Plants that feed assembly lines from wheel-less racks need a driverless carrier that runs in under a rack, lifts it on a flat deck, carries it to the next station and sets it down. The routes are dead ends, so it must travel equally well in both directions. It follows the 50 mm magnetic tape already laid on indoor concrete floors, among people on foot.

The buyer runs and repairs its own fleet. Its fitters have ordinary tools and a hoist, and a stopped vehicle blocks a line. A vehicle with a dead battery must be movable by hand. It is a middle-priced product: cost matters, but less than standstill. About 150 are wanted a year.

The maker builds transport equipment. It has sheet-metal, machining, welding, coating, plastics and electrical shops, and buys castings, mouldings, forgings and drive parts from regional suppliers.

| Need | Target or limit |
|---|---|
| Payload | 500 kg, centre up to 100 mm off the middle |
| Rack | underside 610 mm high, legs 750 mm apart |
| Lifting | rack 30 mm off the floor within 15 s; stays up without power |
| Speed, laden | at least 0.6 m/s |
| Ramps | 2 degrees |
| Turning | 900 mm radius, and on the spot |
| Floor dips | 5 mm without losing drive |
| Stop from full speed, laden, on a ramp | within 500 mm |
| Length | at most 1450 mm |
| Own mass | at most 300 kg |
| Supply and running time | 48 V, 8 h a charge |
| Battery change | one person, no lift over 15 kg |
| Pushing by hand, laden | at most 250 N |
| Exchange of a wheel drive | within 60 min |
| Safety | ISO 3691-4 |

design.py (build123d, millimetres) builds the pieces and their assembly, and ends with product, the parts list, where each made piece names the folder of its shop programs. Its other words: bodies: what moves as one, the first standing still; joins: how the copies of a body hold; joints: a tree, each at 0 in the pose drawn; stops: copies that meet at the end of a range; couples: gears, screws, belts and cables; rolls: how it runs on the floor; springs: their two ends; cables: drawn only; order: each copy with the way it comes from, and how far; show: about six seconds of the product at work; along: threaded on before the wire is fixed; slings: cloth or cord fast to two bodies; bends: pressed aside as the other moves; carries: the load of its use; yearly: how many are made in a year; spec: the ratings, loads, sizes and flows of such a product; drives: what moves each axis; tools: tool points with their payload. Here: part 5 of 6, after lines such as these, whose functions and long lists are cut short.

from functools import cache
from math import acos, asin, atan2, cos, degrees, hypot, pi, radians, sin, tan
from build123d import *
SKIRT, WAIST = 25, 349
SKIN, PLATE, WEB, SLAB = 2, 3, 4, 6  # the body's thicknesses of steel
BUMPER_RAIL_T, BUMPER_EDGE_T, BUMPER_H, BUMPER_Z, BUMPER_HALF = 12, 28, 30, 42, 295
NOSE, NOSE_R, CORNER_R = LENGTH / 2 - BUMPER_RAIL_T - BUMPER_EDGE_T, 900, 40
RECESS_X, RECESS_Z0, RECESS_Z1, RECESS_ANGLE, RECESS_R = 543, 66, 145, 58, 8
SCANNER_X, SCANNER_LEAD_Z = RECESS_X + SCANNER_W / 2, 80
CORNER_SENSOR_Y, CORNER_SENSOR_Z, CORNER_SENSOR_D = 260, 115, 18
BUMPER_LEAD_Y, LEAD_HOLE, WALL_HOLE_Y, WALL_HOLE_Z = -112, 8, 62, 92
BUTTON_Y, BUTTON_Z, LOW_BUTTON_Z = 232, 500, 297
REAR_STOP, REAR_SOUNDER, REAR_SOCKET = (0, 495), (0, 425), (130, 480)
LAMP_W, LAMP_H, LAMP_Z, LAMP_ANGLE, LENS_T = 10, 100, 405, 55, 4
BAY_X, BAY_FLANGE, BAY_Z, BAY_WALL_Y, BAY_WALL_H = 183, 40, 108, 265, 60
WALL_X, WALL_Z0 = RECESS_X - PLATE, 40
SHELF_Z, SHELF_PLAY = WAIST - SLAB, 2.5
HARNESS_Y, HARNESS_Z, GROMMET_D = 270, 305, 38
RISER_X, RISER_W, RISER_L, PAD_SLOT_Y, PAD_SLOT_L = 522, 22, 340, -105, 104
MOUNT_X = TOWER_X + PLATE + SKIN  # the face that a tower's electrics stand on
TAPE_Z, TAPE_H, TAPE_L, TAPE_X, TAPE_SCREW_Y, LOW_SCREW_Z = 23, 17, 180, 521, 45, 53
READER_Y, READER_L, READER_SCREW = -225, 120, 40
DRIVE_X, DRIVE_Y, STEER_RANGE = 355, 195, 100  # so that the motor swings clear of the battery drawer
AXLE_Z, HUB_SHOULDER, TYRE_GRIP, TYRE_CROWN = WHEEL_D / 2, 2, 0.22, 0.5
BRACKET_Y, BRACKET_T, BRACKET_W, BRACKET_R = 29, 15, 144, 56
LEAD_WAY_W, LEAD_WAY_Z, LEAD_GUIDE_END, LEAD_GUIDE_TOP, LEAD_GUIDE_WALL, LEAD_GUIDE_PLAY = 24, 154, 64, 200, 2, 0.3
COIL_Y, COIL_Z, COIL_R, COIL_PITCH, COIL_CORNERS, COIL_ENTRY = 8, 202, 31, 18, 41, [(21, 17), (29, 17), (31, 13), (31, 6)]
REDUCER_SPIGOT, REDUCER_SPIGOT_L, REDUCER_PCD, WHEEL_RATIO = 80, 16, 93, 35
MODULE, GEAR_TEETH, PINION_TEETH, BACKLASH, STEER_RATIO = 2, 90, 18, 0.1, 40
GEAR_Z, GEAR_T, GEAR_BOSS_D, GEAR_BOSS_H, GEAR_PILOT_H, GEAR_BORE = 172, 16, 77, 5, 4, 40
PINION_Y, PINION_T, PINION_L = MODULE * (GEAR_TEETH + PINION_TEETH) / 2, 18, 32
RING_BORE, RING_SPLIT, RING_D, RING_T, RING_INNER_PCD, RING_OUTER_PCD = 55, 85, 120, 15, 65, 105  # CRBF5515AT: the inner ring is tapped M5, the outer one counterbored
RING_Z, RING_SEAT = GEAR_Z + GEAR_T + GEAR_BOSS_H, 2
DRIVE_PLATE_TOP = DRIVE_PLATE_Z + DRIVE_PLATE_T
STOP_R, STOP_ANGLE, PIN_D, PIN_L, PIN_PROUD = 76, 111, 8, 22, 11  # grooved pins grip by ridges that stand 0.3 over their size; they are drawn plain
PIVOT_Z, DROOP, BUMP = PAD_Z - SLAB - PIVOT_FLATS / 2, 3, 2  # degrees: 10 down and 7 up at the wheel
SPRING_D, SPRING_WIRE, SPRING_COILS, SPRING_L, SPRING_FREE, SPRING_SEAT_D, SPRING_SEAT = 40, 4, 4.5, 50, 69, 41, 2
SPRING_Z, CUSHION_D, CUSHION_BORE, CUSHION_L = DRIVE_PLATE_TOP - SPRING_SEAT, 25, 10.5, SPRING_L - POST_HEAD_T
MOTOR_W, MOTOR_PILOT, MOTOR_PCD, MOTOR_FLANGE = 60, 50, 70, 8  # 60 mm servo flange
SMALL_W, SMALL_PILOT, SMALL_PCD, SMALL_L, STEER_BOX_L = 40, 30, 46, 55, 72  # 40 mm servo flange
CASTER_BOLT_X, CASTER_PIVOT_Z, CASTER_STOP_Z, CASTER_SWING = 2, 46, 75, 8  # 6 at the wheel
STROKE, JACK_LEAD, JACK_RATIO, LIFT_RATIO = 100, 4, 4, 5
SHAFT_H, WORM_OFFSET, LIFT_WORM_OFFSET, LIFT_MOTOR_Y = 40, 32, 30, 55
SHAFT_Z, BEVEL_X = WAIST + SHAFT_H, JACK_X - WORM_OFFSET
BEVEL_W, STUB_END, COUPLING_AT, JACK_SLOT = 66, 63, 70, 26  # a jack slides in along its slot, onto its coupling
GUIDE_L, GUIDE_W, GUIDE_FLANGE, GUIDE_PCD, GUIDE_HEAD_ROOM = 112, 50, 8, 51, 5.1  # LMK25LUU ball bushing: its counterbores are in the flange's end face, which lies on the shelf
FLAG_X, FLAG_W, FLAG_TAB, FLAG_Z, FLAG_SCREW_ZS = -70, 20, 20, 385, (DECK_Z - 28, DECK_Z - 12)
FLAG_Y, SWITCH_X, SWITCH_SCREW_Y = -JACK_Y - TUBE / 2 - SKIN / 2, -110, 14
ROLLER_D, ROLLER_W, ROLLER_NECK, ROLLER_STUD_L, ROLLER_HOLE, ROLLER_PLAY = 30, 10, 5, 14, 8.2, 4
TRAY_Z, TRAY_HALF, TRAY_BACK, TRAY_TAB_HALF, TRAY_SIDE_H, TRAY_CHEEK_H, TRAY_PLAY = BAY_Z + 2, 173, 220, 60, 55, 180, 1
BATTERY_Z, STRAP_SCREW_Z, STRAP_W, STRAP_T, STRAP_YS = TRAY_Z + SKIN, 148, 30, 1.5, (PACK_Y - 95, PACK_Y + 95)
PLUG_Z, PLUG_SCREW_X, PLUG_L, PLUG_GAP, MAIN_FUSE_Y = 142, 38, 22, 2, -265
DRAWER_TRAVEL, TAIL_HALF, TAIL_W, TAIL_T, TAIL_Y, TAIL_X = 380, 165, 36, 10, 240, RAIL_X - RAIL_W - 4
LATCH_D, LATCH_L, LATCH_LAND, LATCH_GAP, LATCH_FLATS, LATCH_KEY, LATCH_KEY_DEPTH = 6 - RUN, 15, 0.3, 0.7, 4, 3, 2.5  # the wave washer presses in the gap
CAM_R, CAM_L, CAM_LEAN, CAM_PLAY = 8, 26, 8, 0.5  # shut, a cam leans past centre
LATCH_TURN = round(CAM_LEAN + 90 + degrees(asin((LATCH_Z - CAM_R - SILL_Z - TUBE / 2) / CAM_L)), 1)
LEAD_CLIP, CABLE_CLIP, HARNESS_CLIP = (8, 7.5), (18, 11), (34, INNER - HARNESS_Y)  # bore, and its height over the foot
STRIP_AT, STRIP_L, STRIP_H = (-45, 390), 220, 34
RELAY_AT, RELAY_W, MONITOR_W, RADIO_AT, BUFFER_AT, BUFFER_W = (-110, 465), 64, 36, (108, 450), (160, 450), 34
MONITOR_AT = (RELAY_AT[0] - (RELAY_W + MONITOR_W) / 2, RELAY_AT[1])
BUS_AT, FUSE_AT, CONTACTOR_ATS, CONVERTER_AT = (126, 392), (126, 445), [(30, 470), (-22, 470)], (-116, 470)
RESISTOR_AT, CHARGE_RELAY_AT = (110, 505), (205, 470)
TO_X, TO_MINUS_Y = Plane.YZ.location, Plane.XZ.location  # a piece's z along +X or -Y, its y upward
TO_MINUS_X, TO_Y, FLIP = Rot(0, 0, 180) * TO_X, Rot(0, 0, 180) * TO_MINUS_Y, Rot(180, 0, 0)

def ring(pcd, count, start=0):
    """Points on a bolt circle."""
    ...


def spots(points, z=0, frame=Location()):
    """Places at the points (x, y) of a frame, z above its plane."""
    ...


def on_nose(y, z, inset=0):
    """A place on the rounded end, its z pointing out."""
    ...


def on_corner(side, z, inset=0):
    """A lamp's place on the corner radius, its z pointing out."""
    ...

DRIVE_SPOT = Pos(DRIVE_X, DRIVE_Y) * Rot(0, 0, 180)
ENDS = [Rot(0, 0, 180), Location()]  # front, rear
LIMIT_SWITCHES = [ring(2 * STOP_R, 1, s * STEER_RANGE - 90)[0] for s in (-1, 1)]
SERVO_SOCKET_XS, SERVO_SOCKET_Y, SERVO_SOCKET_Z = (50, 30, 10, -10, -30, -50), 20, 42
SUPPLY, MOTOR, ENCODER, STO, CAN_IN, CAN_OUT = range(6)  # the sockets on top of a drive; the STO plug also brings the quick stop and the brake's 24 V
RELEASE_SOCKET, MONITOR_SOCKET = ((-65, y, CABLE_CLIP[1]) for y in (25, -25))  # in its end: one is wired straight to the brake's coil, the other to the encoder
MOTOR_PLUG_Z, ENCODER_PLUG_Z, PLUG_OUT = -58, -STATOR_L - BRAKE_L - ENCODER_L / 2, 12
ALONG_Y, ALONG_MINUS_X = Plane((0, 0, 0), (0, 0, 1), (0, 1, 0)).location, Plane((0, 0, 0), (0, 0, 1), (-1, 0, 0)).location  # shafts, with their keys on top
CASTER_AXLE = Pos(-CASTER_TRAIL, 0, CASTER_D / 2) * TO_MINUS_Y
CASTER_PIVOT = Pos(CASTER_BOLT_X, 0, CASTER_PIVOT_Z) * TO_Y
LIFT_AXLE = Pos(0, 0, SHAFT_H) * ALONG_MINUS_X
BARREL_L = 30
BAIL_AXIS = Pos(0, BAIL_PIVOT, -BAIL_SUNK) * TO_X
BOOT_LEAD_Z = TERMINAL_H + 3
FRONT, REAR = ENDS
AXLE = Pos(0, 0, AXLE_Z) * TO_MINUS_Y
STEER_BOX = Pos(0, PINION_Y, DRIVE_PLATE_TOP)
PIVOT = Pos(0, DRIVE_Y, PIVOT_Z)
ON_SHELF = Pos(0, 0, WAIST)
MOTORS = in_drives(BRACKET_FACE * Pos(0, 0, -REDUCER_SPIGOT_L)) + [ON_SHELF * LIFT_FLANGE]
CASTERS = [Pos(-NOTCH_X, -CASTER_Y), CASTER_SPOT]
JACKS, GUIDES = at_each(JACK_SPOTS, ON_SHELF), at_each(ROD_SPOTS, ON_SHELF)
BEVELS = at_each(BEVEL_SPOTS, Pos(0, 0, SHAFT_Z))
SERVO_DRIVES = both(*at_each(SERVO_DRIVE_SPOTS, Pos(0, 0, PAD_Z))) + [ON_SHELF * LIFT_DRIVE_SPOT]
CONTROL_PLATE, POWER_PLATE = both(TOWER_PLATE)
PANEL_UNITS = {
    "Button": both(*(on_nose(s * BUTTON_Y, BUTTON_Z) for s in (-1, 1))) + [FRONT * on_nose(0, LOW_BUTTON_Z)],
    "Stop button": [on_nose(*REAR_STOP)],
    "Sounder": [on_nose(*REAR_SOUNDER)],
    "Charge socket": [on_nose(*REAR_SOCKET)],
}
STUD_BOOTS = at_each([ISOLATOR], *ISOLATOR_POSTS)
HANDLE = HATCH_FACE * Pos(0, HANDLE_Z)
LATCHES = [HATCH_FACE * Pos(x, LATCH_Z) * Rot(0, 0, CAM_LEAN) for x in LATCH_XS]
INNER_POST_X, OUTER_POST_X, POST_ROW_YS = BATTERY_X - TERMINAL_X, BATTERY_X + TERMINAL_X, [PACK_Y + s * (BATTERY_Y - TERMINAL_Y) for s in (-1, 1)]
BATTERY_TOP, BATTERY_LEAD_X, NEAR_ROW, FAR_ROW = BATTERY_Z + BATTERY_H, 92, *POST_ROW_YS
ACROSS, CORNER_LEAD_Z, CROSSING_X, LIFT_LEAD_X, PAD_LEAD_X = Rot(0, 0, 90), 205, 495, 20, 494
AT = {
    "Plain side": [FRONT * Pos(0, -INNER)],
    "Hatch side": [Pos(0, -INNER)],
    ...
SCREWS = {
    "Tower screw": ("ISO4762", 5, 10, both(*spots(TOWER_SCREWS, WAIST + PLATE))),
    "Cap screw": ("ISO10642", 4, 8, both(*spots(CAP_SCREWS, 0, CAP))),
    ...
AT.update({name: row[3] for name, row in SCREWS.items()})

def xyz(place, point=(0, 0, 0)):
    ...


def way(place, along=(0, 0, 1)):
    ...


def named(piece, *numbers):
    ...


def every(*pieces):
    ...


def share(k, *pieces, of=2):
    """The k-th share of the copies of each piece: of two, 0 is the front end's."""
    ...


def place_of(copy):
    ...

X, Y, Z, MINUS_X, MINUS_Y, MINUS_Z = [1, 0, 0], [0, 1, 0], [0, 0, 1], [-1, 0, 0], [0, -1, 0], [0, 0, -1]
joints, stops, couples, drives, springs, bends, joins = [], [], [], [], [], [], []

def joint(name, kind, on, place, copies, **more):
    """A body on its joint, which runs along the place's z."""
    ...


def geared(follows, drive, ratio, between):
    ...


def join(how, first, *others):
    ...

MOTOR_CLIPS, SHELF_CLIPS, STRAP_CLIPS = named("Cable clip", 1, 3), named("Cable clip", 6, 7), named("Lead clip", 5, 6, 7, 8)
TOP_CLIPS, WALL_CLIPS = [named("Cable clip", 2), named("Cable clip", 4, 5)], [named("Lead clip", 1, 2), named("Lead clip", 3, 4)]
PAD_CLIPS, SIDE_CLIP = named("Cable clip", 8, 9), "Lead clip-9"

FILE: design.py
for k, end in enumerate(("front", "rear")):
    n, spot = k + 1, ENDS[k] * DRIVE_SPOT
    joint(f"{end} suspension", "hinge", "chassis", spot * PIVOT * TO_MINUS_X,
          share(k, "Drive plate", "Pivot block", "Pivot bush", "Block screw", "Outer ring", "Outer ring screw", "Steering gearbox", "Gearbox screw", "Steering stator", "Steering encoder",
                "Steering motor screw", "Limit switch", "Stop pin", "Pinion guard", "Guard screw", "Coil cage", "Cage screw") + [MOTOR_CLIPS[k]], range=[-DROOP, BUMP])
    joint(f"{end} steering", "hinge", f"{end} suspension", spot * Pos(0, 0, RING_Z + RING_T / 2),
          share(k, "Steering gear", "Inner ring", "Inner ring screw", "Gear pin", "Wheel bracket", "Lead guide", "Bracket dowel", "Bracket screw", "Wheel reducer", "Reducer screw")
          + share(k, "Servo stator", "Servo brake", "Servo encoder", "Motor screw", of=3), range=[-STEER_RANGE, STEER_RANGE])
    joint(f"{end} pinion", "hinge", f"{end} suspension", spot * STEER_BOX, share(k, "Steering pinion", "Steering carrier", "Pinion screw"))
    joint(f"{end} steering rotor", "hinge", f"{end} suspension", spot * STEER_BOX * Pos(0, 0, STEER_BOX_L), share(k, "Steering rotor", "Steering sun"))
    joint(f"{end} wheel", "hinge", f"{end} steering", spot * AXLE, share(k, "Wheel hub", "Tyre", "Tyre band", "Wheel carrier", "Hub screw"))
    joint(f"{end} wheel rotor", "hinge", f"{end} steering", MOTORS[k], [f"Servo rotor-{n}", f"Wheel sun-{n}"])
    joint(f"{end} caster swivel", "hinge", "chassis", CASTERS[k] * Pos(0, 0, 115), share(k, "Caster fork", "Caster pad"))
    joint(f"{end} caster arm", "hinge", f"{end} caster swivel", CASTERS[k] * CASTER_PIVOT, [f"Caster arm-{n}"], range=[0, CASTER_SWING])
    joint(f"{end} caster wheel", "hinge", f"{end} caster arm", CASTERS[k] * CASTER_AXLE, [f"Caster wheel-{n}"])
    couples.append({"follows": f"{end} pinion", "drive": f"{end} steering", "ratio": -GEAR_TEETH / PINION_TEETH, "between": [f"Steering pinion-{n}", f"Steering gear-{n}"]})
    geared(f"{end} steering rotor", f"{end} pinion", STEER_RATIO, [f"Steering sun-{n}", f"Steering carrier-{n}"])
    geared(f"{end} wheel rotor", f"{end} wheel", WHEEL_RATIO, [f"Wheel sun-{n}", f"Wheel carrier-{n}"])
    # 1.27 N m x 35 x 0.94; 3000 rpm / 35 gives 40 m/min. The peaks are the drives' current limits, under three times the rating.
    drives.append({"joint": f"{end} wheel", "by": [f"Servo stator-{n}", f"Servo rotor-{n}"], "rated": 42, "peak": 100, "speed": 514, "brake": True})
    # 0.32 N m x 200 x 0.85
    drives.append({"joint": f"{end} steering", "by": [f"Steering stator-{n}", f"Steering rotor-{n}"], "rated": 54, "peak": 110, "speed": 90, "brake": False})
    stops.append({"joint": f"{end} suspension", "at": -DROOP, "between": [f"Drive plate-{n}", share(k, "Post washer")[0]]})
    stops.append({"joint": f"{end} suspension", "at": BUMP, "between": [f"Drive plate-{n}", f"Spring bridge-{n}"]})
    stops += [{"joint": f"{end} caster arm", "at": at, "between": [f"Caster arm-{n}", f"Caster fork-{n}"]} for at in (0, CASTER_SWING)]
    bends.append([f"Caster pad-{n}", f"Caster arm-{n}"])
    for piece, length in (("Spring", SPRING_L), ("Cushion", CUSHION_L)):  # in a dip the plate leaves the cushions, and the coils alone press
        springs += [{"copy": c, "from": [f"{end} suspension", xyz(place_of(c))], "to": ["chassis", xyz(place_of(c), (0, 0, length))]} for c in share(k, piece)]
    join("press", f"Drive plate-{n}", *share(k, "Stop pin"))
    joins += [[*pair, "press"] for pair in zip(share(k, "Pivot block"), share(k, "Pivot bush"))]
    joins += [[*pair, "press"] for pair in zip(share(k, "Post"), share(k, "Cushion"))]
    join("press", f"Steering gear-{n}", f"Gear pin-{n}")
    join("press", f"Wheel bracket-{n}", *share(k, "Bracket dowel"))
    join("press", f"Wheel hub-{n}", f"Tyre band-{n}")
    join("glue", f"Steering stator-{n}", MOTOR_CLIPS[k])
    join("glue", f"Caster fork-{n}", f"Caster pad-{n}")  # bonded by the caster's maker

joint("lift", "slide", "chassis", GUIDES[0] * Pos(0, 0, GUIDE_L / 2),
      every("Deck", "Deck beam", "Cross beam", "Deck pad", "Deck screw", "Deck edge screw", "Upper flange", "Frame screw", "Jack spindle", "Guide rod", "Stop collar", "Collar screw",
            "Rod cap", "Rod cap screw", "Deck nut", "Flag", "Flag screw"), range=[0, STROKE])
couplings = [share(k, "Coupling hub", "Coupling spider", of=6) for k in range(6)]
coupled = lambda *ks: [copy for k in ks for copy in couplings[k] + share(k, "Coupling screw", of=6)]
for k in range(4):
    joint(f"jack nut {k + 1}", "hinge", "chassis", JACKS[k] * Pos(0, 0, SHAFT_H), [f"Jack wheel-{k + 1}"])
for k, end in enumerate(("front", "rear")):
    joint(f"{end} cross shaft", "hinge", "chassis", BEVELS[k] * ALONG_Y, share(k, "Bevel output", "Jack worm") + coupled(3 * k, 3 * k + 1))
joint("line shaft", "hinge", "chassis", ON_SHELF * LIFT_AXLE, every("Line shaft", "Key", "Lift wheel", "Bevel input") + coupled(2, 5))
joint("lift rotor", "hinge", "chassis", MOTORS[2], ["Servo rotor-3", "Lift worm-1"])
geared("jack nut 1", "lift", -360 / JACK_LEAD, ["Jack wheel-1", "Jack spindle-1"])
geared("front cross shaft", "jack nut 1", JACK_RATIO, ["Jack worm-1", "Jack wheel-1"])
geared("jack nut 2", "front cross shaft", 1 / JACK_RATIO, ["Jack wheel-2", "Jack worm-2"])
geared("line shaft", "front cross shaft", 1, ["Bevel input-1", "Bevel output-1"])
geared("rear cross shaft", "line shaft", 1, ["Bevel output-2", "Bevel input-2"])
geared("jack nut 3", "rear cross shaft", 1 / JACK_RATIO, ["Jack wheel-3", "Jack worm-3"])
geared("jack nut 4", "rear cross shaft", 1 / JACK_RATIO, ["Jack wheel-4", "Jack worm-4"])
geared("lift rotor", "line shaft", LIFT_RATIO, ["Lift worm-1", "Lift wheel-1"])
# 1.27 N m x 20 x 0.66 for the gears, on a 4 mm lead at 0.35; 3000 rpm gives 10 mm/s
drives.append({"joint": "lift", "by": ["Servo stator-3", "Servo rotor-3"], "rated": 9000, "peak": 18000, "speed": 10, "brake": True})
stops += [{"joint": "lift", "at": 0, "between": ["Stop collar-1", "Ball bushing-1"]}, {"joint": "lift", "at": STROKE, "between": ["Rod cap-1", "Ball bushing-1"]}]

LATCH_NAMES = ("front latch", "rear latch")
for n, (name, place) in enumerate(zip(LATCH_NAMES, LATCHES), 1):
    joint(name, "hinge", "chassis", place * FLIP, [f"Latch spindle-{n}", f"Latch cam-{n}", f"Latch nut-{n}"], range=[0, LATCH_TURN], holds_by=[f"Latch washer-{n}", f"Latch cam-{n}"])
    stops += [{"joint": name, "at": 0, "between": [f"Latch cam-{n}", "Tray-1"]}, {"joint": name, "at": LATCH_TURN, "between": [f"Latch cam-{n}", "Sill tube-1"]}]
# The pack is charged on board and the drawer stays in its rails; drawn out, the near blocks lift straight off and the far ones slide after them
joint("battery drawer", "slide", "chassis", Pos(0, 0, TRAY_Z) * TO_MINUS_Y,
      every("Tray", "Tray stop", "Tail bar", "Tail bracket", "Tail screw", "Hatch", "Hatch leg", "Handle dish", "Handle screw", "Handle nut", "Battery", "Battery pad", "Terminal boot", "Battery strap",
            "Strap screw", "Strap nut", "Battery plug", "Plug stud", "Plug nut", "Main fuse", "Fuse stud", "Fuse nut") + named("Roller stud", 3, 4) + STRAP_CLIPS,
      range=[0, DRAWER_TRAVEL], after=dict.fromkeys(LATCH_NAMES, LATCH_TURN), holds_by=["Latch cam-1", "Tray-1"])
joint("handle", "hinge", "battery drawer", HANDLE * BAIL_AXIS * FLIP, ["Handle bail-1"], range=[0, 90], holds_by="hand")
for n, (place, on) in enumerate(zip(AT["Roller"], 2 * ["chassis"] + 2 * ["battery drawer"]), 1):
    joint(f"roller {n}", "hinge", on, place * Pos(0, 0, ROLLER_NECK + ROLLER_W / 2), [f"Roller-{n}"])
stops += [{"joint": "battery drawer", "at": 0, "between": ["Hatch-1", "Hatch stop-1"]}, {"joint": "battery drawer", "at": DRAWER_TRAVEL, "between": ["Tail bracket-1", "Drawer stop-1"]},
          *({"joint": "handle", "at": at, "between": ["Handle bail-1", "Handle dish-1"]} for at in (0, 90))]

# Frame members are MIG welded; the skins are TIG welded and ground flush, and a hood's foot is welded from inside, so that it sits flat
SIDES, BULKHEADS, END_SHELLS = ["Hatch side-1", "Plain side-1"], ["Front bulkhead-1", "Bulkhead-1"], ["End shell-1", "Isolator shell-1"]
for k, tower in enumerate(("Front shell-1", "Rear shell-1")):
    n = k + 1
    join("weld", BULKHEADS[k], *SIDES, f"Wheel pad-{n}", "Bay wall-1")
    join("weld", f"Drawer rail-{n}", *SIDES, *named("Sill tube"), "Drawer stop-1", "Bay wall-1")
    join("weld", f"Wheel pad-{n}", SIDES[1 - k], f"Pad rib-{n}", f"Caster pedestal-{n}", f"End wall-{n}", *share(k, "Pivot nut"))
    join("weld", f"Spring bridge-{n}", SIDES[k], BULKHEADS[k], f"End wall-{n}", *share(k, "Post"))
    join("weld", f"End wall-{n}", *share(k, "Recess plate"), f"End top-{n}")
    join("weld", END_SHELLS[k], *SIDES, *share(k, "Recess plate"), f"End top-{n}")
    join("weld", SIDES[k], f"Top rail-{n}", f"Sill tube-{n}", f"Cable trough-{n}")
    join("weld", f"End top-{n}", f"Tower back-{n}")
    join("weld", tower, *share(k, "Tower top", "Tower foot"))
    join("weld", f"Tower top-{n}", f"Cap ledge-{n}")
    join("weld", f"Cross beam-{n}", *named("Deck beam"), *named("Deck pad", 5 + 2 * k, 6 + 2 * k))
    join("weld", f"End sill-{n}", END_SHELLS[k], share(k, "Recess plate")[0])
    join("press", f"End sill-{n}", *share(k, "Bumper nut"), share(k, "Lead bush")[0])
    join("press", f"End wall-{n}", share(k, "Lead bush")[1])
    join("press", f"End top-{n}", *share(k, "Tower nut"))
    joins += [[nut, f"Deck beam-{n}", "stake"] for nut in named("Deck nut")[k::2]]  # a rivet nut is upset from one side, with a pull tool
    join("glue", f"End top-{n}", *TOP_CLIPS[k])
    join("glue", f"End wall-{n}", *WALL_CLIPS[k])
    join("glue", f"Wheel pad-{n}", PAD_CLIPS[k])
    join("glue", f"Battery strap-{n}", *STRAP_CLIPS[2 * k:2 * k + 2])
    join("glue", f"Tray stop-{n}", *share(k, "Battery pad")[:2])
    join("glue", "Tray-1", *share(k, "Battery pad")[2:])
    join("glue", f"Band-{n}", END_SHELLS[k], SIDES[1 - k])  # on acrylic foam tape, which lets the plastic grow with heat; drawn as a glue line
    join("glue", f"Bumper rail-{n}", f"Bumper edge-{n}")
    join("glue", tower, *share(k, "Lamp lens"))
    join("snap", BULKHEADS[k], *share(k, "Bulkhead grommet"))
    join("snap", f"Wheel pad-{n}", f"Pad grommet-{n}")
    join("snap", f"End top-{n}", f"Tower grommet-{n}")
for lens, strip in zip(named("Lamp lens"), named("Lamp strip")):
    join("glue", lens, strip)
join("weld", "Front shell-1", "Screen frame-1")
join("weld", "Deck beam-1", *named("Deck pad", 2, 3))
join("weld", "Deck beam-2", *named("Deck pad", 1, 4))
join("weld", "Tray-1", "Hatch-1", *named("Tray stop"), "Tail bar-1")
join("weld", "Hatch-1", *named("Hatch leg"))
for clip in named("Harness clip"):
    join("glue", SIDES[place_of(clip).position.Y > 0], clip)
join("glue", "Shelf-1", *SHELF_CLIPS)
join("glue", "Plain side-1", SIDE_CLIP)
join("press", "Isolator-1", *named("Stud boot"))
join("snap", "Isolator-1", "Isolator handle-1")
for boot in named("Terminal boot"):
    join("press", min(named("Battery"), key=lambda block: (place_of(block).position - place_of(boot).position).length), boot)
join("press", "Tray-1", *every("Strap nut", "Plug stud", "Fuse stud"))
join("press", "Bay wall-1", *named("Socket nut"))
join("press", "Control plate-1", *every("Standoff", "Control nut"))
join("press", "Power plate-1", *named("Power nut"))
join("glue", "Screen surround-1", "Aerial-1")
join("glue", "Bellows-1", "Lower flange-1", "Upper flange-1")

# ======== Order of assembly


def put(copies, side=None, travel=0, path=None):
    step = {"put": [copies] if isinstance(copies, str) else copies}
    return [step | ({"path": path} if path else {"from": side, "travel": travel} if side else {})]


def fit(copies, travel=None, side=Z):
    """Copies that come in along their own z, one step for each direction; a screw travels its length."""
    sides = {}
    for copy in copies:
        sides.setdefault(tuple(way(place_of(copy), side)), []).append(copy)
    length = travel or SCREWS[copies[0].rpartition("-")[0]][2] + 2
    return [step for direction, some in sides.items() for step in put(some, list(direction), length)]


def group(name, steps, side=None, travel=0, path=None):
    return [{"group": name, "steps": steps}] + put(f"@{name}", side, travel, path)


def servo_motor(k):
    return put(share(k, "Servo stator", "Servo brake", "Servo encoder", "Servo rotor", of=3), way(MOTORS[k], MINUS_Z), 35) + fit(share(k, "Motor screw", of=3))


def chassis():
    steps = put("Drawer rail-1") + put(named("Sill tube"), MINUS_Z, 20) + put("Drawer stop-1", X, 20) + put("Drawer rail-2", Z, 50) + group("bay wall", put("Bay wall-1") + fit(named("Socket nut"), 5), Z, 20)
    for k, end in enumerate(ENDS):
        n = k + 1
        pad = put(f"Wheel pad-{n}") + put(share(k, "Pad rib", "Caster pedestal"), MINUS_Z, 20) + fit(share(k, "Pivot nut"), 10)
        steps += put(BULKHEADS[k], way(end, X), 60) + group(f"pad {n}", pad, way(end, X), 20)
        steps += group(f"bridge {n}", put(f"Spring bridge-{n}") + put(share(k, "Post"), MINUS_Z, 10), way(end, X), 20)
        steps += put(f"End wall-{n}", way(end, X), 20) + put(share(k, "Recess plate"), way(end, X), 20)
    for k, side in enumerate(SIDES):
        inboard = way(ENDS[k], MINUS_Y)
        steps += group(f"side {k + 1}", put(side) + put(f"Top rail-{k + 1}", inboard, 20) + put(f"Cable trough-{k + 1}", inboard, 30), way(ENDS[k], Y), 60)
    for k, end in enumerate(ENDS):
        steps += group(f"end top {k + 1}", put(f"End top-{k + 1}") + fit(share(k, "Tower nut"), 5) + put(f"Tower back-{k + 1}", Z, 20), Z, 20)
        steps += put(END_SHELLS[k], way(end, X), 120) + put(f"End sill-{k + 1}", way(end, X), 20)
    return steps


def drive_unit(k):
    n, spot = k + 1, ENDS[k] * DRIVE_SPOT
    outboard = way(spot, MINUS_Y)
    plate = (put(f"Drive plate-{n}") + put(share(k, "Stop pin"), MINUS_Z, 15) + put(share(k, "Limit switch"), Z, 25)
             + put(share(k, "Inner ring", "Outer ring"), MINUS_Z, 10) + fit(share(k, "Outer ring screw"))
             + put(share(k, "Steering gearbox", "Steering carrier", "Steering sun"), Z, 50) + fit(share(k, "Gearbox screw"))
             + put(f"Steering pinion-{n}", MINUS_Z, 40) + fit(share(k, "Pinion screw")) + put(f"Coil cage-{n}", Z, 20) + fit(share(k, "Cage screw"))
             + put(share(k, "Steering stator", "Steering encoder", "Steering rotor"), Z, 30) + fit(share(k, "Steering motor screw")) + fit([MOTOR_CLIPS[k]], 10))
    pivot = put(f"Pivot shaft-{n}")
    for pivot_block, bush in zip(share(k, "Pivot block"), share(k, "Pivot bush")):
        pivot += group(f"bushed {pivot_block.lower()}", put(pivot_block) + fit([bush], 20), way(place_of(pivot_block), MINUS_Z), 80)
    unit = (put(f"Wheel bracket-{n}") + put(share(k, "Bracket dowel"), Z, 15) + put(f"Lead guide-{n}", Z, 25)
            + put(f"Steering gear-{n}", Z, 35) + fit(share(k, "Bracket screw")) + put(f"Gear pin-{n}", Z, 15)
            + group(f"drive plate {n}", plate, Z, 50) + fit(share(k, "Inner ring screw"))
            + put(share(k, "Wheel reducer", "Wheel sun", "Wheel carrier"), outboard, 20) + fit(share(k, "Reducer screw"))
            + group(f"wheel {n}", put(f"Wheel hub-{n}") + put(share(k, "Tyre", "Tyre band"), outboard, 55), outboard, 60) + fit(share(k, "Hub screw"))
            + put(f"Pinion guard-{n}", way(spot, Y), 65) + fit(share(k, "Guard screw")) + servo_motor(k)
            + group(f"pivot {n}", pivot, way(spot, Y), 50) + fit(share(k, "Block screw")) + fit(share(k, "Spring"), 50))
    steps = put(share(k, "Cushion"), MINUS_Z, 260) + group(f"drive unit {n}", unit, MINUS_Z, 350)
    return steps + fit(share(k, "Pivot screw"), 160) + fit(share(k, "Post washer"), 180) + fit(share(k, "Post screw"), 180)


def panel_units(*copies):
    nuts = dict(zip(every(*PANEL_UNITS), named("Panel nut")))
    return fit(list(copies), BARREL_L + 5) + fit([nuts[c] for c in copies], BARREL_L)


def switches(k):
    """What goes behind the nose passes through the end wall's window, the isolator with its leads on."""
    window = [way(ENDS[k], (-200, 0, 0)), [0, 0, 280]]
    if k:
        return group("isolator", put("Isolator-1") + fit(named("Stud boot"), 20), path=window) + fit(named("Isolator screw")) + fit(["Isolator handle-1"], 35)
    return (fit(["Button-5", "Release switch-1"], BARREL_L + 5) + put("Panel nut-5", path=window)
            + put(named("Panel nut")[-1], path=[[0, -70, 0], [0, 0, 120]]) + put(SIDE_CLIP, path=[[0, -70, 0], [0, 0, 120]]))


def running_gear(k):
    n, out, bolts = k + 1, way(ENDS[k], X), share(k, "Caster bolt")
    return (fit(share(k, "Bumper nut"), 5) + fit(share(k, "Lead bush"), 5, MINUS_Z) + switches(k)
            + put(share(k, "Scanner base", "Scanner head"), out, 80) + fit(share(k, "Scanner screw")) + put(share(k, "Corner sensor"), out, 60) + put(share(k, "Sensor nut"), out, 40)
            + put(share(k, "Sensor back nut"), way(ENDS[k], MINUS_X), 20)
            + group(f"tape sensor {n}", put(f"Tape bracket-{n}") + put(f"Tape sensor-{n}", MINUS_Z, 10) + fit(share(k, "Tape screw")), MINUS_Z, 50)
            + put(share(k, "Tape bracket screw"), path=[way(ENDS[k], (-45, 0, 0)), [0, 0, -50]])
            + (put("Station reader-1", MINUS_Z, 50) + put(named("Reader screw"), path=[[-30, 0, 0], [0, 0, -50]]) if k else [])
            + fit(share(k, "Bulkhead grommet") + WALL_CLIPS[k], 10) + put(TOP_CLIPS[k], path=[[0, 0, -5], way(ENDS[k], (-40, 0, 0)), [0, 0, 50]]) + put(share(k, "Pad grommet", "Tower grommet"), Z, 12)
            + put(PAD_CLIPS[k], path=[[0, 0, 10], way(ENDS[k], (-80, 0, 0)), [0, 0, 250]])
            + put(share(k, "Caster plate", "Caster fork", "Caster arm", "Caster pad", "Caster wheel"), MINUS_Z, 120)
            + put(bolts[:2], path=[[0, 0, -26], [-52, 0, 0], [0, 0, -110]]) + put(bolts[2:], MINUS_Z, 130)
            + put(share(k, "Caster nut"), path=[[0, 0, 30], way(ENDS[k], (0, 125, 0)), [0, 0, -170]])
            + drive_unit(k) + put(named("Servo drive", 2 * k + 1, 2 * k + 2), Z, 170) + fit(named("Drive screw")[4 * k:4 * k + 4], 170))


def lift():
    """The gearboxes are set down one by one and slid onto their couplings, with the four spindles at one height."""
    line = put("Line shaft-1") + put("Key-2", Z, 10) + put(every("Lift reducer", "Lift worm", "Lift wheel"), X, 190) + put(named("Key", 1, 3), Z, 10) + servo_motor(2)
    steps = group("shelf", put("Shelf-1") + fit(SHELF_CLIPS, 10), Z, 40) + fit(named("Shelf screw")) + group("lift drive", line, Z, 20) + fit(named("Lift reducer screw"))
    for k, end in enumerate(ENDS):
        steps += put(couplings[3 * k + 2], way(end, X), 30) + put(share(k, "Bevel box", "Bevel input", "Bevel output"), way(end, X), 30)
        for j, s in enumerate((-1, 1)):
            steps += put(couplings[3 * k + j], way(end, (0, s, 0)), 30)
            steps += put(share(2 * k + j, "Jack housing", "Jack worm", "Jack wheel", "Jack spindle", of=4), path=[way(end, (0, s * (JACK_SLOT + 1), 0)), [0, 0, 130]])
    steps += fit(every("Jack washer", "Bevel box washer"), 130) + fit(named("Jack screw")) + fit(named("Bevel box screw")) + fit(named("Coupling screw")) + put("Servo drive-5", Z, 20) + fit(named("Drive screw", 9, 10))
    for k in range(4):
        n = k + 1
        guide = put(f"Ball bushing-{n}") + put(f"Guide rod-{n}", Z, 230) + put(f"Stop collar-{n}", Z, 45) + fit([f"Collar screw-{n}"]) + fit([f"Rod cap-{n}"], 10) + fit([f"Rod cap screw-{n}"])
        steps += group(f"guide {n}", guide, Z, 120)
    steps += fit(named("Bushing screw")) + put("Switch bracket-1", Z, 20) + fit(named("Switch bracket screw")) + fit(named("Slot switch"), 20) + fit(named("Switch screw"))
    frame = put("Cross beam-1") + put(named("Deck beam"), X, 20) + put("Cross beam-2", X, 20) + put(named("Deck pad"), MINUS_Z, 20) + fit(named("Deck nut"), 15)
    return steps + group("deck frame", frame, Z, 20) + fit(named("Frame screw"), 65) + put("Flag-1", X, 30) + fit(named("Flag screw"))


def tower(k):
    n, inward = k + 1, way(ENDS[k], MINUS_X)
    steps = put(("Front shell-1", "Rear shell-1")[k]) + ([] if k else put("Screen frame-1", inward, 110))
    steps += group(f"tower top {n}", put(f"Tower top-{n}") + put(f"Cap ledge-{n}", MINUS_Z, 10), Z, 20) + put(f"Tower foot-{n}", MINUS_Z, 20)
    for j, s in enumerate((-1, 1)):
        m, window = 2 * k + j + 1, [way(ENDS[k], (0, -s * 80, 0)), way(ENDS[k], (-90, 0, 0))]
        steps += fit([f"Lamp lens-{m}"], 10) + put(f"Lamp strip-{m}", path=[way(place_of(f"Lamp strip-{m}"), (0, 0, -10)), [0, 0, 25], *window])
        steps += fit([f"Button-{m}"], BARREL_L + 5) + put(f"Panel nut-{m}", path=[way(place_of(f"Panel nut-{m}"), (0, 0, BARREL_L)), *window])
    if k:
        steps += panel_units(*every("Stop button", "Sounder", "Charge socket"))
        plate = put("Power plate-1") + fit(named("Power nut"), 5) + fit(["Terminal strip-2"] + every("Bus block", "Charge fuse", "Contactor", "Precharge resistor", "Charge relay", "Converter"), 20) + fit(named("Power screw"))
    else:
        steps += put("Screen surround-1", inward, 110) + put(every("Touchscreen", "Screen glass"), inward, 110) + fit(named("Screen screw")) + put("Aerial-1", inward, 110)
        plate = (put("Control plate-1") + fit(named("Standoff"), 15, MINUS_Z) + fit(named("Control nut"), 5) + fit(["Terminal strip-1"] + every("Safety relay", "Radio", "Buffer battery", "Controller board"), 20)
                 + put("Motion monitor-1", way(CONTROL_PLATE, MINUS_X), 20) + fit(named("Control screw")) + fit(named("Board screw")))
    cap = put(f"Cap-{n}") + put(f"Grip-{n}", Z, 25) + fit(share(k, "Grip screw"))
    outward = way(ENDS[k], X)
    return (group(f"tower plate {n}", plate, outward, 20) + fit(share(k, "Plate screw")) + group(f"hood {n}", steps, outward, 120) + fit(share(k, "Tower screw"), 210)
            + group(f"cap {n}", cap, Z, 25) + fit(share(k, "Cap screw")))


def drawer():
    steps = put("Tray-1") + put(every("Tray stop", "Tail bar"), Z, 60) + put("Hatch-1", MINUS_Y, 20) + put(named("Hatch leg"), MINUS_Y, 20) + fit(named("Strap nut"), 5) + fit(every("Plug stud", "Fuse stud"), 15, MINUS_Z)
    steps += put(every("Handle dish", "Handle bail"), MINUS_Y, 20) + fit(named("Handle screw")) + fit(named("Handle nut"), 10)
    steps += fit(every("Battery plug", "Main fuse"), 20) + fit(every("Plug nut", "Fuse nut"), 10)
    steps += fit(named("Battery pad"), 20) + put(named("Battery"), Z, 200) + put(named("Battery strap"), Z, 150) + fit(named("Strap screw"))
    return steps + fit(STRAP_CLIPS, 10) + fit(named("Terminal boot"), 20)


def roller(k, way_in):
    return put(share(k, "Roller stud", "Roller", of=4), path=way_in)

def tail(k):
    """Goes in from below once the drawer lies in the bay."""
    n = k + 1
    along = lambda by: way(ENDS[k], (by, 0, 0))
    return group(f"tail {n}", put(f"Tail bracket-{n}") + roller(k + 2, [along(20)]), path=[along(-20), [0, -10, 0], [0, 0, -100]]) + fit(share(k, "Tail screw"), 100)


def latch(n):
    spot, from_below = LATCHES[n - 1], [[0, 70, 0], [0, 0, -100]]
    cam = put(f"Latch cam-{n}", path=from_below)[0] | {"turn": {"at": xyz(spot), "axis": Y, "angle": 90 + CAM_LEAN}}
    return put(f"Latch washer-{n}", path=from_below) + [cam] + fit([f"Latch spindle-{n}"], LATCH_L + 2) + put(f"Latch nut-{n}", path=from_below)


order = chassis() + fit(every("Runner", "Hatch stop"), 20) + fit(named("Runner screw")) + fit(["Battery socket-1"], 40) + fit(named("Socket screw"))
for clip in named("Harness clip"):
    order += put(clip, path=[way(place_of(clip), (0, 0, 70)), [0, 0, 70]])
for k, end in enumerate(ENDS):
    order += roller(k, [way(end, (ROLLER_STUD_L + 0.5, 0, 0)), [0, 0, -100]]) + put(f"Roller nut-{k + 1}", path=[way(end, (-40, 0, 0)), [0, 50, 0], [0, 0, -100]])
order += running_gear(0) + running_gear(1) + lift()
order += group("bellows", put("Lower flange-1") + put("Bellows-1", Z, 10) + put("Upper flange-1", Z, 10), Z, 210) + fit(named("Bellows screw"))
order += put("Deck-1", Z, 20) + fit(named("Deck screw")) + fit(named("Deck edge screw")) + tower(0) + tower(1)
for k, end in enumerate(ENDS):
    order += put(f"Bumper rail-{k + 1}", way(end, X), 20) + fit(share(k, "Bumper screw")) + put(f"Bumper edge-{k + 1}", way(end, X), 20) + put(f"Band-{k + 1}", way(end, X), 1120)
order += group("drawer", drawer(), MINUS_Y, 600) + tail(0) + tail(1) + latch(1) + latch(2)

# ======== Electrics
# 48 V battery rail, 38 Ah: four blocks with the 60 A fuse in their middle link - drawer plug - isolator - two contactors in series - bus block - five servo drives (15 A fuse each).
# Precharge: the 22 ohm resistor bridges the second contactor, which closes a second after the first; the drives' capacitors fill at 2.5 A.
# Charging, 10 A: charge socket - charge relay - 15 A fuse - the first contactor's input, and the bus block's minus; the isolator cuts this way too. The charger's plug feeds the relay's coil
# through the third pole, so the socket is dead without it, and the relay's second contact holds the stop chain open while it is in.
# 24 V control rail, 4 A: converter, fed between isolator and contactors - rear strip - trunk - front strip. It feeds the board, screen, radio, safety relay, motion monitor, brakes, sensors,
# lamps and sounder, and the buffer battery's charger: 3 A in all.
# 24 V release rail, 0.6 A: buffer battery - front strip - key switch - strips and trunk - left tower button of either end - strips and trunk - release socket of both traction drives - brake coils.
# 5 V and 3.3 V, 0.2 A: made on the controller board.
# Traction and lift motors (11 A, 33 A peak): each has its own drive, a motor cable that also holds the brake's pair, and an encoder cable.
# Steering motors (3 A, 9 A peak): each has its own drive, a motor cable and an encoder cable.
# CAN: board - front strip - front steering - front traction - lift - rear traction - rear steering - rear strip; safety relay, tape sensors and station reader hang on it at the strips.
# The scanners' warning outputs, corner sensors, steering limits, lift switches, start buttons and the relay's state go by the strips to the board's 16 inputs (the two limits of a unit
# share one, and so do like buttons of both ends); lamps and sounder hang on its outputs. What a hood carries has a plug and slack, so that the hood can be drawn off by a hand's width.
#
# Safety relay, 19 inputs: two channels each from mushroom, front stop button, each bumper, each scanner and both positions of the key; charge relay, reset and the contactors' mirror contacts.
# Its 15 outputs: quick stop, two torque-off channels and two for the brakes' 24 V, by strips and trunk to each drive's STO socket; both contactors; two pairs to each scanner, which choose its field.
# The motion monitor, plugged into it, reads the safety encoders of both wheels and both steerings, by screened pairs from the drives' monitor sockets through strips and trunk. The board asks for
# a direction and a field over CAN; the relay grants them only while the measured speed, direction and steering angles fit, and stops the vehicle otherwise:
#   fast, to 0.67 m/s, both wheels within 10 degrees of straight: the leading field reaches 500 past the bumper;
#   slow, to 0.3 m/s, wheels within 35 degrees and their mean within 10 (the 800 radius takes 30 and -20): 200 past the bumper, and wider; the vehicle stops in 75;
#   docking, asked for at a station's tag, creep of 0.15 m/s: the field ends at the bumper, whose 28 deep edge stops the vehicle in 15. The trailing end always has this field;
#   spin, at creep (0.25 m/s at the corners), slow fields at both ends: the only travel at other steering angles, and the wheels must run against each other.
#   So sideways travel, which scanners and bumpers don't cover, is barred.
# Every stop is a ramp on the motors first (SS1): the quick stop brakes at 1.5 m/s2, with 43 N m and 570 N a wheel laden, 190 N empty against 470 N of grip, and the energy goes into the battery.
# Torque off and brakes follow at standstill, 0.6 s later at most, so the brakes only hold (0.3 of their 1.3 N m on a 2 degree slope). Laden, from 0.67 m/s, the stop takes 250 with its 0.15 s of delay.
# If a wheel lags the ramp by 0.1 s, the brakes close at once: 350 then, 420 downhill, at the 1 N m that each drive tries its brake with at every start-up.
# After a scanner's stop the contactors stay closed, and the vehicle sounds and goes on by itself once the field has been clear for 2 s. Any other stop latches and opens both contactors
# at standstill; their mirror contacts lie in the reset loop with the left tower button of each end, so a welded one bars the restart.
# Release switch, by key, worked from beside the vehicle. Turned left and held, it mutes bumper and scanner of the one end that has tripped, closes the contactors and allows only creep away
# from that end, 300 at a time; the leading end's bumper and slow field and both stop buttons stay live, and with both ends tripped nothing moves.
# Turned right, it opens the stop chain, so that nothing can be reset, and arms the release with both poles of the buffer battery. The plus goes on through the second closing contacts of the two
# left tower buttons, side by side: the release sockets are live only while one of them is held, and the brakes shut when it is let go.
# The sockets reach the coils through diodes alone, so the brakes open with the drives dead and the pack
# flat, isolated or drawn out, for 80 minutes; the vehicle is then pushed with about 90 N empty and 190 N laden.
cables = []
RED, BLACK_LEAD, ORANGE, GREEN, GREY_LEAD, VIOLET, YELLOW_LEAD = "red plastic", "black rubber", "orange plastic", "green plastic", "grey plastic", "#7040a0 plastic", "yellow plastic"


def lead(d, finish, corners, frame=Location(), on=("chassis",)):
    """A cable along straight runs, bent at a little over three diameters; on names the body of each corner, and its last name holds for the rest."""
    points = [Vector(xyz(frame, p)) for p in corners]
    runs = [(b - a).normalized() for a, b in zip(points, points[1:])]
    row = lambda k, point, run: [on[min(k, len(on) - 1)], [round(v, 2) for v in point], [round(v, 4) for v in run]]
    through = [row(0, points[0], runs[0])]
    for k, (before, after) in enumerate(zip(runs, runs[1:]), 1):
        back = 3.1 * d * tan(radians(before.get_angle(after)) / 2)
        through += [row(k, points[k] - before * back, before), row(k, points[k] + after * back, after)]
    through.append(row(len(runs), points[-1], runs[-1]))
    cables.append({"d": d, "finish": finish, "through": [b for a, b in zip([None, *through], through) if not a or (Vector(a[1]) - Vector(b[1])).length > 1.5]})


STRIP_Z0, STRIP_Z1, STRIP_FRONT = STRIP_AT[1] - 11, STRIP_AT[1] + 11, MOUNT_X + STRIP_H
TRACTION, STEERING, LIFT = ([xyz(SERVO_DRIVES[k], (x, SERVO_SOCKET_Y, SERVO_SOCKET_Z)) for x in SERVO_SOCKET_XS] for k in (2, 3, 4))  # sockets, of the rear end and the lift
LOW, MIDDLE, HIGH = HARNESS_Z - 3, HARNESS_Z + 4, HARNESS_Z + 10  # the tiers of the harness along each side
UNDER_TOP, UNDER_SHELF = WAIST - PLATE - CABLE_CLIP[1], SHELF_Z - CABLE_CLIP[1]


def up_to_strip(y, z, x=RISER_X):
    return [(x, y, z), (x, y, STRIP_Z0)]


def down_to(socket, z):
    return [(*socket[:2], z), socket]


def in_front(corners):
    return [xyz(FRONT, corner) for corner in corners]


def behind(place, *depths):
    return [xyz(place, (0, 0, -depth)) for depth in depths]


def coil(start, count):
    """The corners of a traction lead's coil, a little inboard of the steering axis."""
    corners, z = [], COIL_Z
    for k, (r, rise) in enumerate(COIL_ENTRY + (count - len(COIL_ENTRY)) * [(COIL_R, COIL_PITCH / 12)], 1):
        z += rise
        x, y = ring(2 * r, 1, start + 30 * k)[0]
        corners.append((DRIVE_X + x, DRIVE_Y + y - COIL_Y * min(1, k / len(COIL_ENTRY)), z))
    return corners


for k, (name, end) in enumerate(zip(("front", "rear"), ENDS)):
    turning, sprung = f"{name} steering", f"{name} suspension"
    # The traction motor's leads are tied in the lead guide, rise through the steering axis into their coil, and are tied again on the steering motor
    plug_y = DRIVE_Y - BRACKET_Y - REDUCER_SPIGOT_L
    for d, finish, x, start, socket, turns in ((9, ORANGE, DRIVE_X + 4.75, [(plug_y + MOTOR_PLUG_Z, AXLE_Z + 42)], MOTOR, coil(15, COIL_CORNERS)),
                                               (6, GREEN, DRIVE_X - 4.75, [(plug_y + ENCODER_PLUG_Z + 7, AXLE_Z + 37), (65, AXLE_Z + 37)], ENCODER, coil(195, COIL_CORNERS + 6))):
        z = LEAD_WAY_Z + LEAD_GUIDE_WALL + d / 2 + 0.2
        below = [*((x, y, h) for y, h in start), (x, start[-1][0], z), (x, DRIVE_Y, z), (x, DRIVE_Y, COIL_Z)]
        lead(d, finish, [*below, *turns, *down_to(TRACTION[socket], turns[-1][2])], end, [turning] * len(below) + [sprung] * len(turns) + ["chassis"])
    plug_y, plug_z = DRIVE_Y - PINION_Y - SMALL_W / 2 - PLUG_OUT, DRIVE_PLATE_TOP + STEER_BOX_L
    lead(5, ORANGE, [(DRIVE_X, plug_y, plug_z + 16), (DRIVE_X, 20, plug_z + 16), *down_to(STEERING[MOTOR], plug_z + 16)], end, [sprung, sprung, "chassis"])
    lead(5, GREEN, [(DRIVE_X, plug_y, plug_z + SMALL_L + 8), (DRIVE_X, 20, plug_z + SMALL_L + 8), (DRIVE_X, 20, 318), *down_to(STEERING[ENCODER], 318)], end, [sprung] * 3 + ["chassis"])
    for switch, y, z in zip(spots(LIMIT_SWITCHES, GEAR_Z + GEAR_T + PIN_PROUD + 27.5, DRIVE_SPOT), (22, 12), (245, 239)):
        x, y0, z0 = switch.position
        lead(3, BLACK_LEAD, [(x, y0, z0), (x, y0, z), (x, y, z), *up_to_strip(y, z)], end, [sprung] * 3 + ["chassis"])
    x = WALL_X - LEAD_CLIP[1]
    lead(4, BLACK_LEAD, [(WALL_X - 10, -CORNER_SENSOR_Y, CORNER_SENSOR_Z), (516, -CORNER_SENSOR_Y, CORNER_SENSOR_Z), *up_to_strip(-132, CORNER_SENSOR_Z, 516)], end)
    lead(4, BLACK_LEAD, [(x, CORNER_SENSOR_Y, CORNER_SENSOR_Z + CORNER_SENSOR_D / 2), (x, CORNER_SENSOR_Y, CORNER_LEAD_Z), (x, 80, CORNER_LEAD_Z), *up_to_strip(52, CORNER_LEAD_Z, 526)], end)
    lead(4, BLACK_LEAD, [(RECESS_X, 0, SCANNER_LEAD_Z), (RISER_X, 0, SCANNER_LEAD_Z), *up_to_strip(-86, SCANNER_LEAD_Z)], end)
    lead(4, BLACK_LEAD, [(TAPE_X, -TAPE_L / 2, TAPE_Z + 8), *up_to_strip(-106, TAPE_Z + 8, TAPE_X)], end)
    lead(4, BLACK_LEAD, [*behind(on_nose(BUMPER_LEAD_Y, BUMPER_Z), -BUMPER_RAIL_T, 18), (556, -118, 32), *up_to_strip(-120, 32, 526)], end)
    for s, button_y, lamp_y in ((-1, -128, -115), (1, 46, 34)):
        tail, turn = behind(on_nose(s * BUTTON_Y, BUTTON_Z), BARREL_L, BARREL_L + 12)
        lead(3, GREY_LEAD, [tail, turn, (*turn[:2], 367), *up_to_strip(button_y, 367, 535)], end)
        tail, turn = behind(on_corner(s, LAMP_Z), LENS_T + 2, LENS_T + 14)
        lead(4, GREY_LEAD, [tail, turn, (*turn[:2], 361), *up_to_strip(lamp_y, 361, 535)], end)
    lead(4, VIOLET, [*up_to_strip(-70, 250)[::-1], *down_to(STEERING[CAN_IN], 250)], end)
    lead(4, VIOLET, [*down_to(STEERING[CAN_OUT], 248)[::-1], *down_to(TRACTION[CAN_IN], 248)], end)
    lead(4, YELLOW_LEAD, [*up_to_strip(-62, 256)[::-1], *down_to(STEERING[STO], 256)], end)
    lead(4, YELLOW_LEAD, [*up_to_strip(-54, 263)[::-1], (440, -100, 263), (380, -100, 263), *down_to(TRACTION[STO], 263)], end)
    # The brake's release feed and both encoders' signals for the motion monitor lie side by side on the wheel pad
    for j, (drive, socket, finish) in enumerate(((2, RELEASE_SOCKET, RED), (2, MONITOR_SOCKET, GREEN), (3, MONITOR_SOCKET, GREEN))):
        x, y, z = xyz(SERVO_DRIVES[drive], socket)
        row, lane = y - 30 + 6 * j, PAD_LEAD_X + 6 - 6 * j
        lead(4, finish, [(x, y, z), (x, row, z), (lane, row, z), (lane, 8 * j - 48, z), *up_to_strip(8 * j - 48, z, 528)], end)

# Battery: two links, two leads to the fuse, two to the plug, two from the socket
post_z, fuse_z, plug_y, drawer_body = BATTERY_TOP + BOOT_LEAD_Z, BATTERY_Z + 15, TRAY_BACK + 13, ["battery drawer"]
for y in POST_ROW_YS:
    lead(6, BLACK_LEAD, [(-INNER_POST_X, y, post_z), (INNER_POST_X, y, post_z)], on=drawer_body)
lead(6, RED, [(OUTER_POST_X, NEAR_ROW, post_z), (OUTER_POST_X, MAIN_FUSE_Y, post_z), (OUTER_POST_X, MAIN_FUSE_Y, fuse_z), (37, MAIN_FUSE_Y, fuse_z)], on=drawer_body)
lead(6, RED, [(OUTER_POST_X, FAR_ROW, post_z), (BATTERY_LEAD_X, FAR_ROW, post_z), (BATTERY_LEAD_X, MAIN_FUSE_Y, post_z), (-90, MAIN_FUSE_Y, post_z), (-90, MAIN_FUSE_Y, fuse_z),
              (-37, MAIN_FUSE_Y, fuse_z)], on=drawer_body)
lead(6, RED, [(-OUTER_POST_X, FAR_ROW, post_z), (-OUTER_POST_X, 150, post_z), (-14, 150, post_z), (-14, plug_y, post_z), (-14, plug_y, PLUG_Z + 14)], on=drawer_body)
lead(6, BLACK_LEAD, [(-OUTER_POST_X, NEAR_ROW, post_z), (-BATTERY_LEAD_X, NEAR_ROW, post_z), (-BATTERY_LEAD_X, 120, post_z), (14, 120, post_z), (14, plug_y, post_z),
                     (14, plug_y, PLUG_Z + 14)], on=drawer_body)
socket_y, rise_y = BAY_WALL_Y - 8, 238
stud_in, stud_out = (xyz(boot, (6.5, 0, BOOT_LEAD_Z)) for boot in STUD_BOOTS)
lead(6, RED, [(-14, socket_y, PLUG_Z + 14), (-14, socket_y, 180), (35, socket_y, 180), (115, rise_y, 180), (115, rise_y, HIGH), (150, HARNESS_Y - 5, HIGH), (470, HARNESS_Y - 5, HIGH),
              (CROSSING_X, 215, UNDER_TOP), (CROSSING_X, 125, UNDER_TOP), (CROSSING_X, 88, 300), (stud_in[0], 88, stud_in[2]), stud_in])
lead(6, BLACK_LEAD, [(14, socket_y - 9, PLUG_Z + 14), (14, socket_y - 9, 200), (85, rise_y, 200), (85, rise_y, HIGH), (125, HARNESS_Y + 3, HIGH), (534, HARNESS_Y + 3, HIGH), (534, 135, HIGH),
                     *up_to_strip(103, HIGH, 527)])

# Rear tower
first, second = (y for y, _ in CONTACTOR_ATS)
lead(6, RED, [stud_out, (stud_out[0], 70, stud_out[2]), (RISER_X, 70, 310), (RISER_X, 70, 410), (540, 70, 450), (540, 70, 490), (540, first + 20, 490)])
lead(6, RED, [(540, first - 20, 490), (540, second + 20, 490)])
lead(6, RED, [(MOUNT_X + 44, second, 490), (572, second, 490), (572, second, 450), (572, 100, 450), (572, 100, BUS_AT[1]), (MOUNT_X + 34, 100, BUS_AT[1])])
lead(3, RED, [(535, first + 10, 506), (535, first + 10, 520), (535, -85, 520), (531, -85, 508)])
lead(3, BLACK_LEAD, [(519, 92, BUS_AT[1] + 13), (519, 92, 416), (516, -85, 416), (516, -85, CONVERTER_AT[1] - 38)])
for y, z in ((CONVERTER_AT[0], CONVERTER_AT[1] - 38), (first, 434), (second, 434)):
    lead(4, GREY_LEAD, [(525, y, z), (525, y, STRIP_Z1)])
lead(4, GREY_LEAD, [*behind(on_nose(*REAR_STOP), BARREL_L, 44), (NOSE - 44, 0, 522), (NOSE - 44, -100, 522), (NOSE - 44, -100, STRIP_AT[1]), (STRIP_FRONT, -100, STRIP_AT[1])])
lead(3, GREY_LEAD, [*behind(on_nose(*REAR_SOUNDER), BARREL_L, 44), (NOSE - 44, -80, REAR_SOUNDER[1]), (NOSE - 44, -80, 372), (NOSE - 44, -20, 372), (NOSE - 44, -20, STRIP_AT[1] + 4),
                    (STRIP_FRONT, -20, STRIP_AT[1] + 4)])
resistor_y, resistor_z = RESISTOR_AT[0] - 25, RESISTOR_AT[1]
lead(2, RED, [(521, resistor_y, resistor_z + 3), (521, 62, resistor_z + 3), (521, 62, 520), (521, first - 10, 520), (535, first - 10, 520), (535, first - 10, 506)])
lead(2, RED, [(517, resistor_y + 50, resistor_z), (517, resistor_y + 60, resistor_z), (517, resistor_y + 60, 528), (545, second, 528), (545, second, 506)])
plus, minus, pilot = (xyz(on_nose(*REAR_SOCKET), (*pole, -BARREL_L)) for pole in ((0, 4), (0, -4), (5, 0)))
relay_y, relay_z = CHARGE_RELAY_AT
lead(4, RED, [plus, (550, *plus[1:]), (530, 160, plus[2] - 4), (530, relay_y - 13, plus[2] - 4)])
lead(2, GREY_LEAD, [pilot, (559, *pilot[1:]), (559, relay_y, pilot[2]), (MOUNT_X + 32, relay_y, pilot[2])])
lead(4, BLACK_LEAD, [minus, (552, *minus[1:]), (558, 150, BUS_AT[1]), (MOUNT_X + 34, 150, BUS_AT[1])])
lead(4, RED, [(529, relay_y, relay_z - 15), (529, relay_y, FUSE_AT[1] - 3), (529, FUSE_AT[0] + 37, FUSE_AT[1] - 3)])
lead(4, RED, [(527, FUSE_AT[0] - 37, FUSE_AT[1]), (527, 66, FUSE_AT[1]), (532, 64, 482), (532, first + 20, 482)])
lead(3, GREY_LEAD, [(537, relay_y + 8, relay_z - 15), (537, relay_y + 8, 422), (551, 170, 422), (553, 50, 422), (553, 50, STRIP_AT[1]), (STRIP_FRONT, 50, STRIP_AT[1])])
lead(4, BLACK_LEAD, [(526, READER_Y + READER_L / 2, LOW_SCREW_Z - 4), *up_to_strip(-141, LOW_SCREW_Z - 4, 526)])

# Two-core supply from the bus block to each drive; those to the front and to the lift run along the far side
lead(7, BLACK_LEAD, [*up_to_strip(115, 274, 517)[::-1], *down_to(STEERING[SUPPLY], 274)])
lead(7, BLACK_LEAD, [*up_to_strip(127, 262, 517)[::-1], *down_to(TRACTION[SUPPLY], 262)])
lead(7, BLACK_LEAD, [*up_to_strip(150, LOW, 525)[::-1], (525, HARNESS_Y - 1, LOW), *in_front([(280, 1 - HARNESS_Y, LOW), (280, -50, 262), *down_to(TRACTION[SUPPLY], 262)])])
lead(7, BLACK_LEAD, [*up_to_strip(139, 285, 521)[::-1], (533, 215, 285), (533, HARNESS_Y + 7, LOW), *in_front([(368, -7 - HARNESS_Y, LOW), (368, -50, 274), *down_to(STEERING[SUPPLY], 274)])])
x, y = LIFT_LEAD_X + 2.5, LIFT[SUPPLY][1]
lead(7, BLACK_LEAD, [*up_to_strip(160, LOW, 517)[::-1], (517, HARNESS_Y - 9, LOW), (70, HARNESS_Y - 9, LOW), (x, HARNESS_Y - 9, UNDER_SHELF), (x, y, UNDER_SHELF), (x, y, 425), *down_to(LIFT[SUPPLY], 425)])
x, y = LIFT_LEAD_X - 4.5, LIFT[CAN_IN][1]
lead(4, VIOLET, [*in_front([*down_to(TRACTION[CAN_OUT], MIDDLE)[::-1], (TRACTION[CAN_OUT][0], 5 - HARNESS_Y, MIDDLE)]), (-25, HARNESS_Y - 5, MIDDLE), (x, HARNESS_Y - 5, UNDER_SHELF),
                 (x, y, UNDER_SHELF), (x, y, 416), *down_to(LIFT[CAN_IN], 416)])

# Lift motor, and the signal harness along the hatch side: the lift's switches, CAN and STO, and the trunk between the strips
plug_z = SHAFT_Z + LIFT_WORM_OFFSET + MOTOR_W / 2 + PLUG_OUT
y = LIFT_MOTOR_Y - MOTOR_PLUG_Z
lead(9, ORANGE, [(0, y, plug_z), (0, y, 490), (LIFT[MOTOR][0], y, 490), *down_to(LIFT[MOTOR], 490)])
y = LIFT_MOTOR_Y - ENCODER_PLUG_Z
lead(6, GREEN, [(0, y, plug_z), (0, y, 481), (125, y, 481), (125, LIFT[ENCODER][1], 481), *down_to(LIFT[ENCODER], 481)])
for z, x, lane, dx, dz, entry in ((FLAG_Z, -70, HARNESS_Y - 8, -6, -2, 56), (FLAG_Z + STROKE, -60, HARNESS_Y - 3, -5, 2.5, 48)):
    crossing = [(470, lane, LOW), (CROSSING_X + dx, 215, UNDER_TOP + dz), (CROSSING_X + dx, 90, UNDER_TOP + dz), (CROSSING_X + dx, entry, 318 + dz), *up_to_strip(entry, 318 + dz, 517)]
    lead(3, BLACK_LEAD, [(SWITCH_X + 12, FLAG_Y - 9, z), (SWITCH_X + 12, -205, z), (x, -215, z), (x, -215, 325), (x, -lane, 325), (x - 40, -lane, LOW), *in_front(crossing)])
y = LIFT[CAN_OUT][1]
lead(4, VIOLET, [*down_to(TRACTION[CAN_OUT], LOW)[::-1], (TRACTION[CAN_OUT][0], 8 - HARNESS_Y, LOW), (75, 8 - HARNESS_Y, LOW), (38, 8 - HARNESS_Y, 322), (38, y, 322), (38, y, 410),
                 *down_to(LIFT[CAN_OUT], 410)])
x, y = CROSSING_X - 6, LIFT[STO][1]
lead(4, YELLOW_LEAD, [*up_to_strip(-46, 318, 517)[::-1], (x, -46, 318), (x, -90, UNDER_TOP), (x, -215, UNDER_TOP), (470, 3 - HARNESS_Y, LOW), (65, 3 - HARNESS_Y, LOW), (28, 3 - HARNESS_Y, 330),
                      (28, y, 330), (28, y, 416), *down_to(LIFT[STO], 416)])
x = CROSSING_X + 2.8
trunk = lambda s, y: [*up_to_strip(y, 305, 524)[::-1], (x, s * 85, 305), (x, s * 130, UNDER_TOP), (x, s * 215, UNDER_TOP), (x, s * (HARNESS_Y + 8), HARNESS_Z)]
lead(12, GREY_LEAD, [*trunk(-1, -10), *in_front(trunk(1, 31)[::-1])])

# Front tower
lead(3, GREY_LEAD, [(NOSE - BARREL_L, 0, LOW_BUTTON_Z), *up_to_strip(0, LOW_BUTTON_Z)], FRONT)
for y in (RELAY_AT[0] - 15, RELAY_AT[0] + 15):
    lead(8, GREY_LEAD, [(525, y, RELAY_AT[1] - 41), (525, y, STRIP_Z1)], FRONT)
strip_ends, y = [STRIP_AT[0] + s * (STRIP_L / 2 - 10) for s in (-1, 1)], MONITOR_AT[0] - 10
lead(7, GREEN, [(527, y, MONITOR_AT[1] - 41), (527, y, STRIP_AT[1]), (527, strip_ends[0], STRIP_AT[1])], FRONT)
lead(4, RED, [(530, BUFFER_AT[0] - BUFFER_W / 2, 404), (530, 125, 404), (530, 75, STRIP_AT[1]), (530, strip_ends[1], STRIP_AT[1])], FRONT)
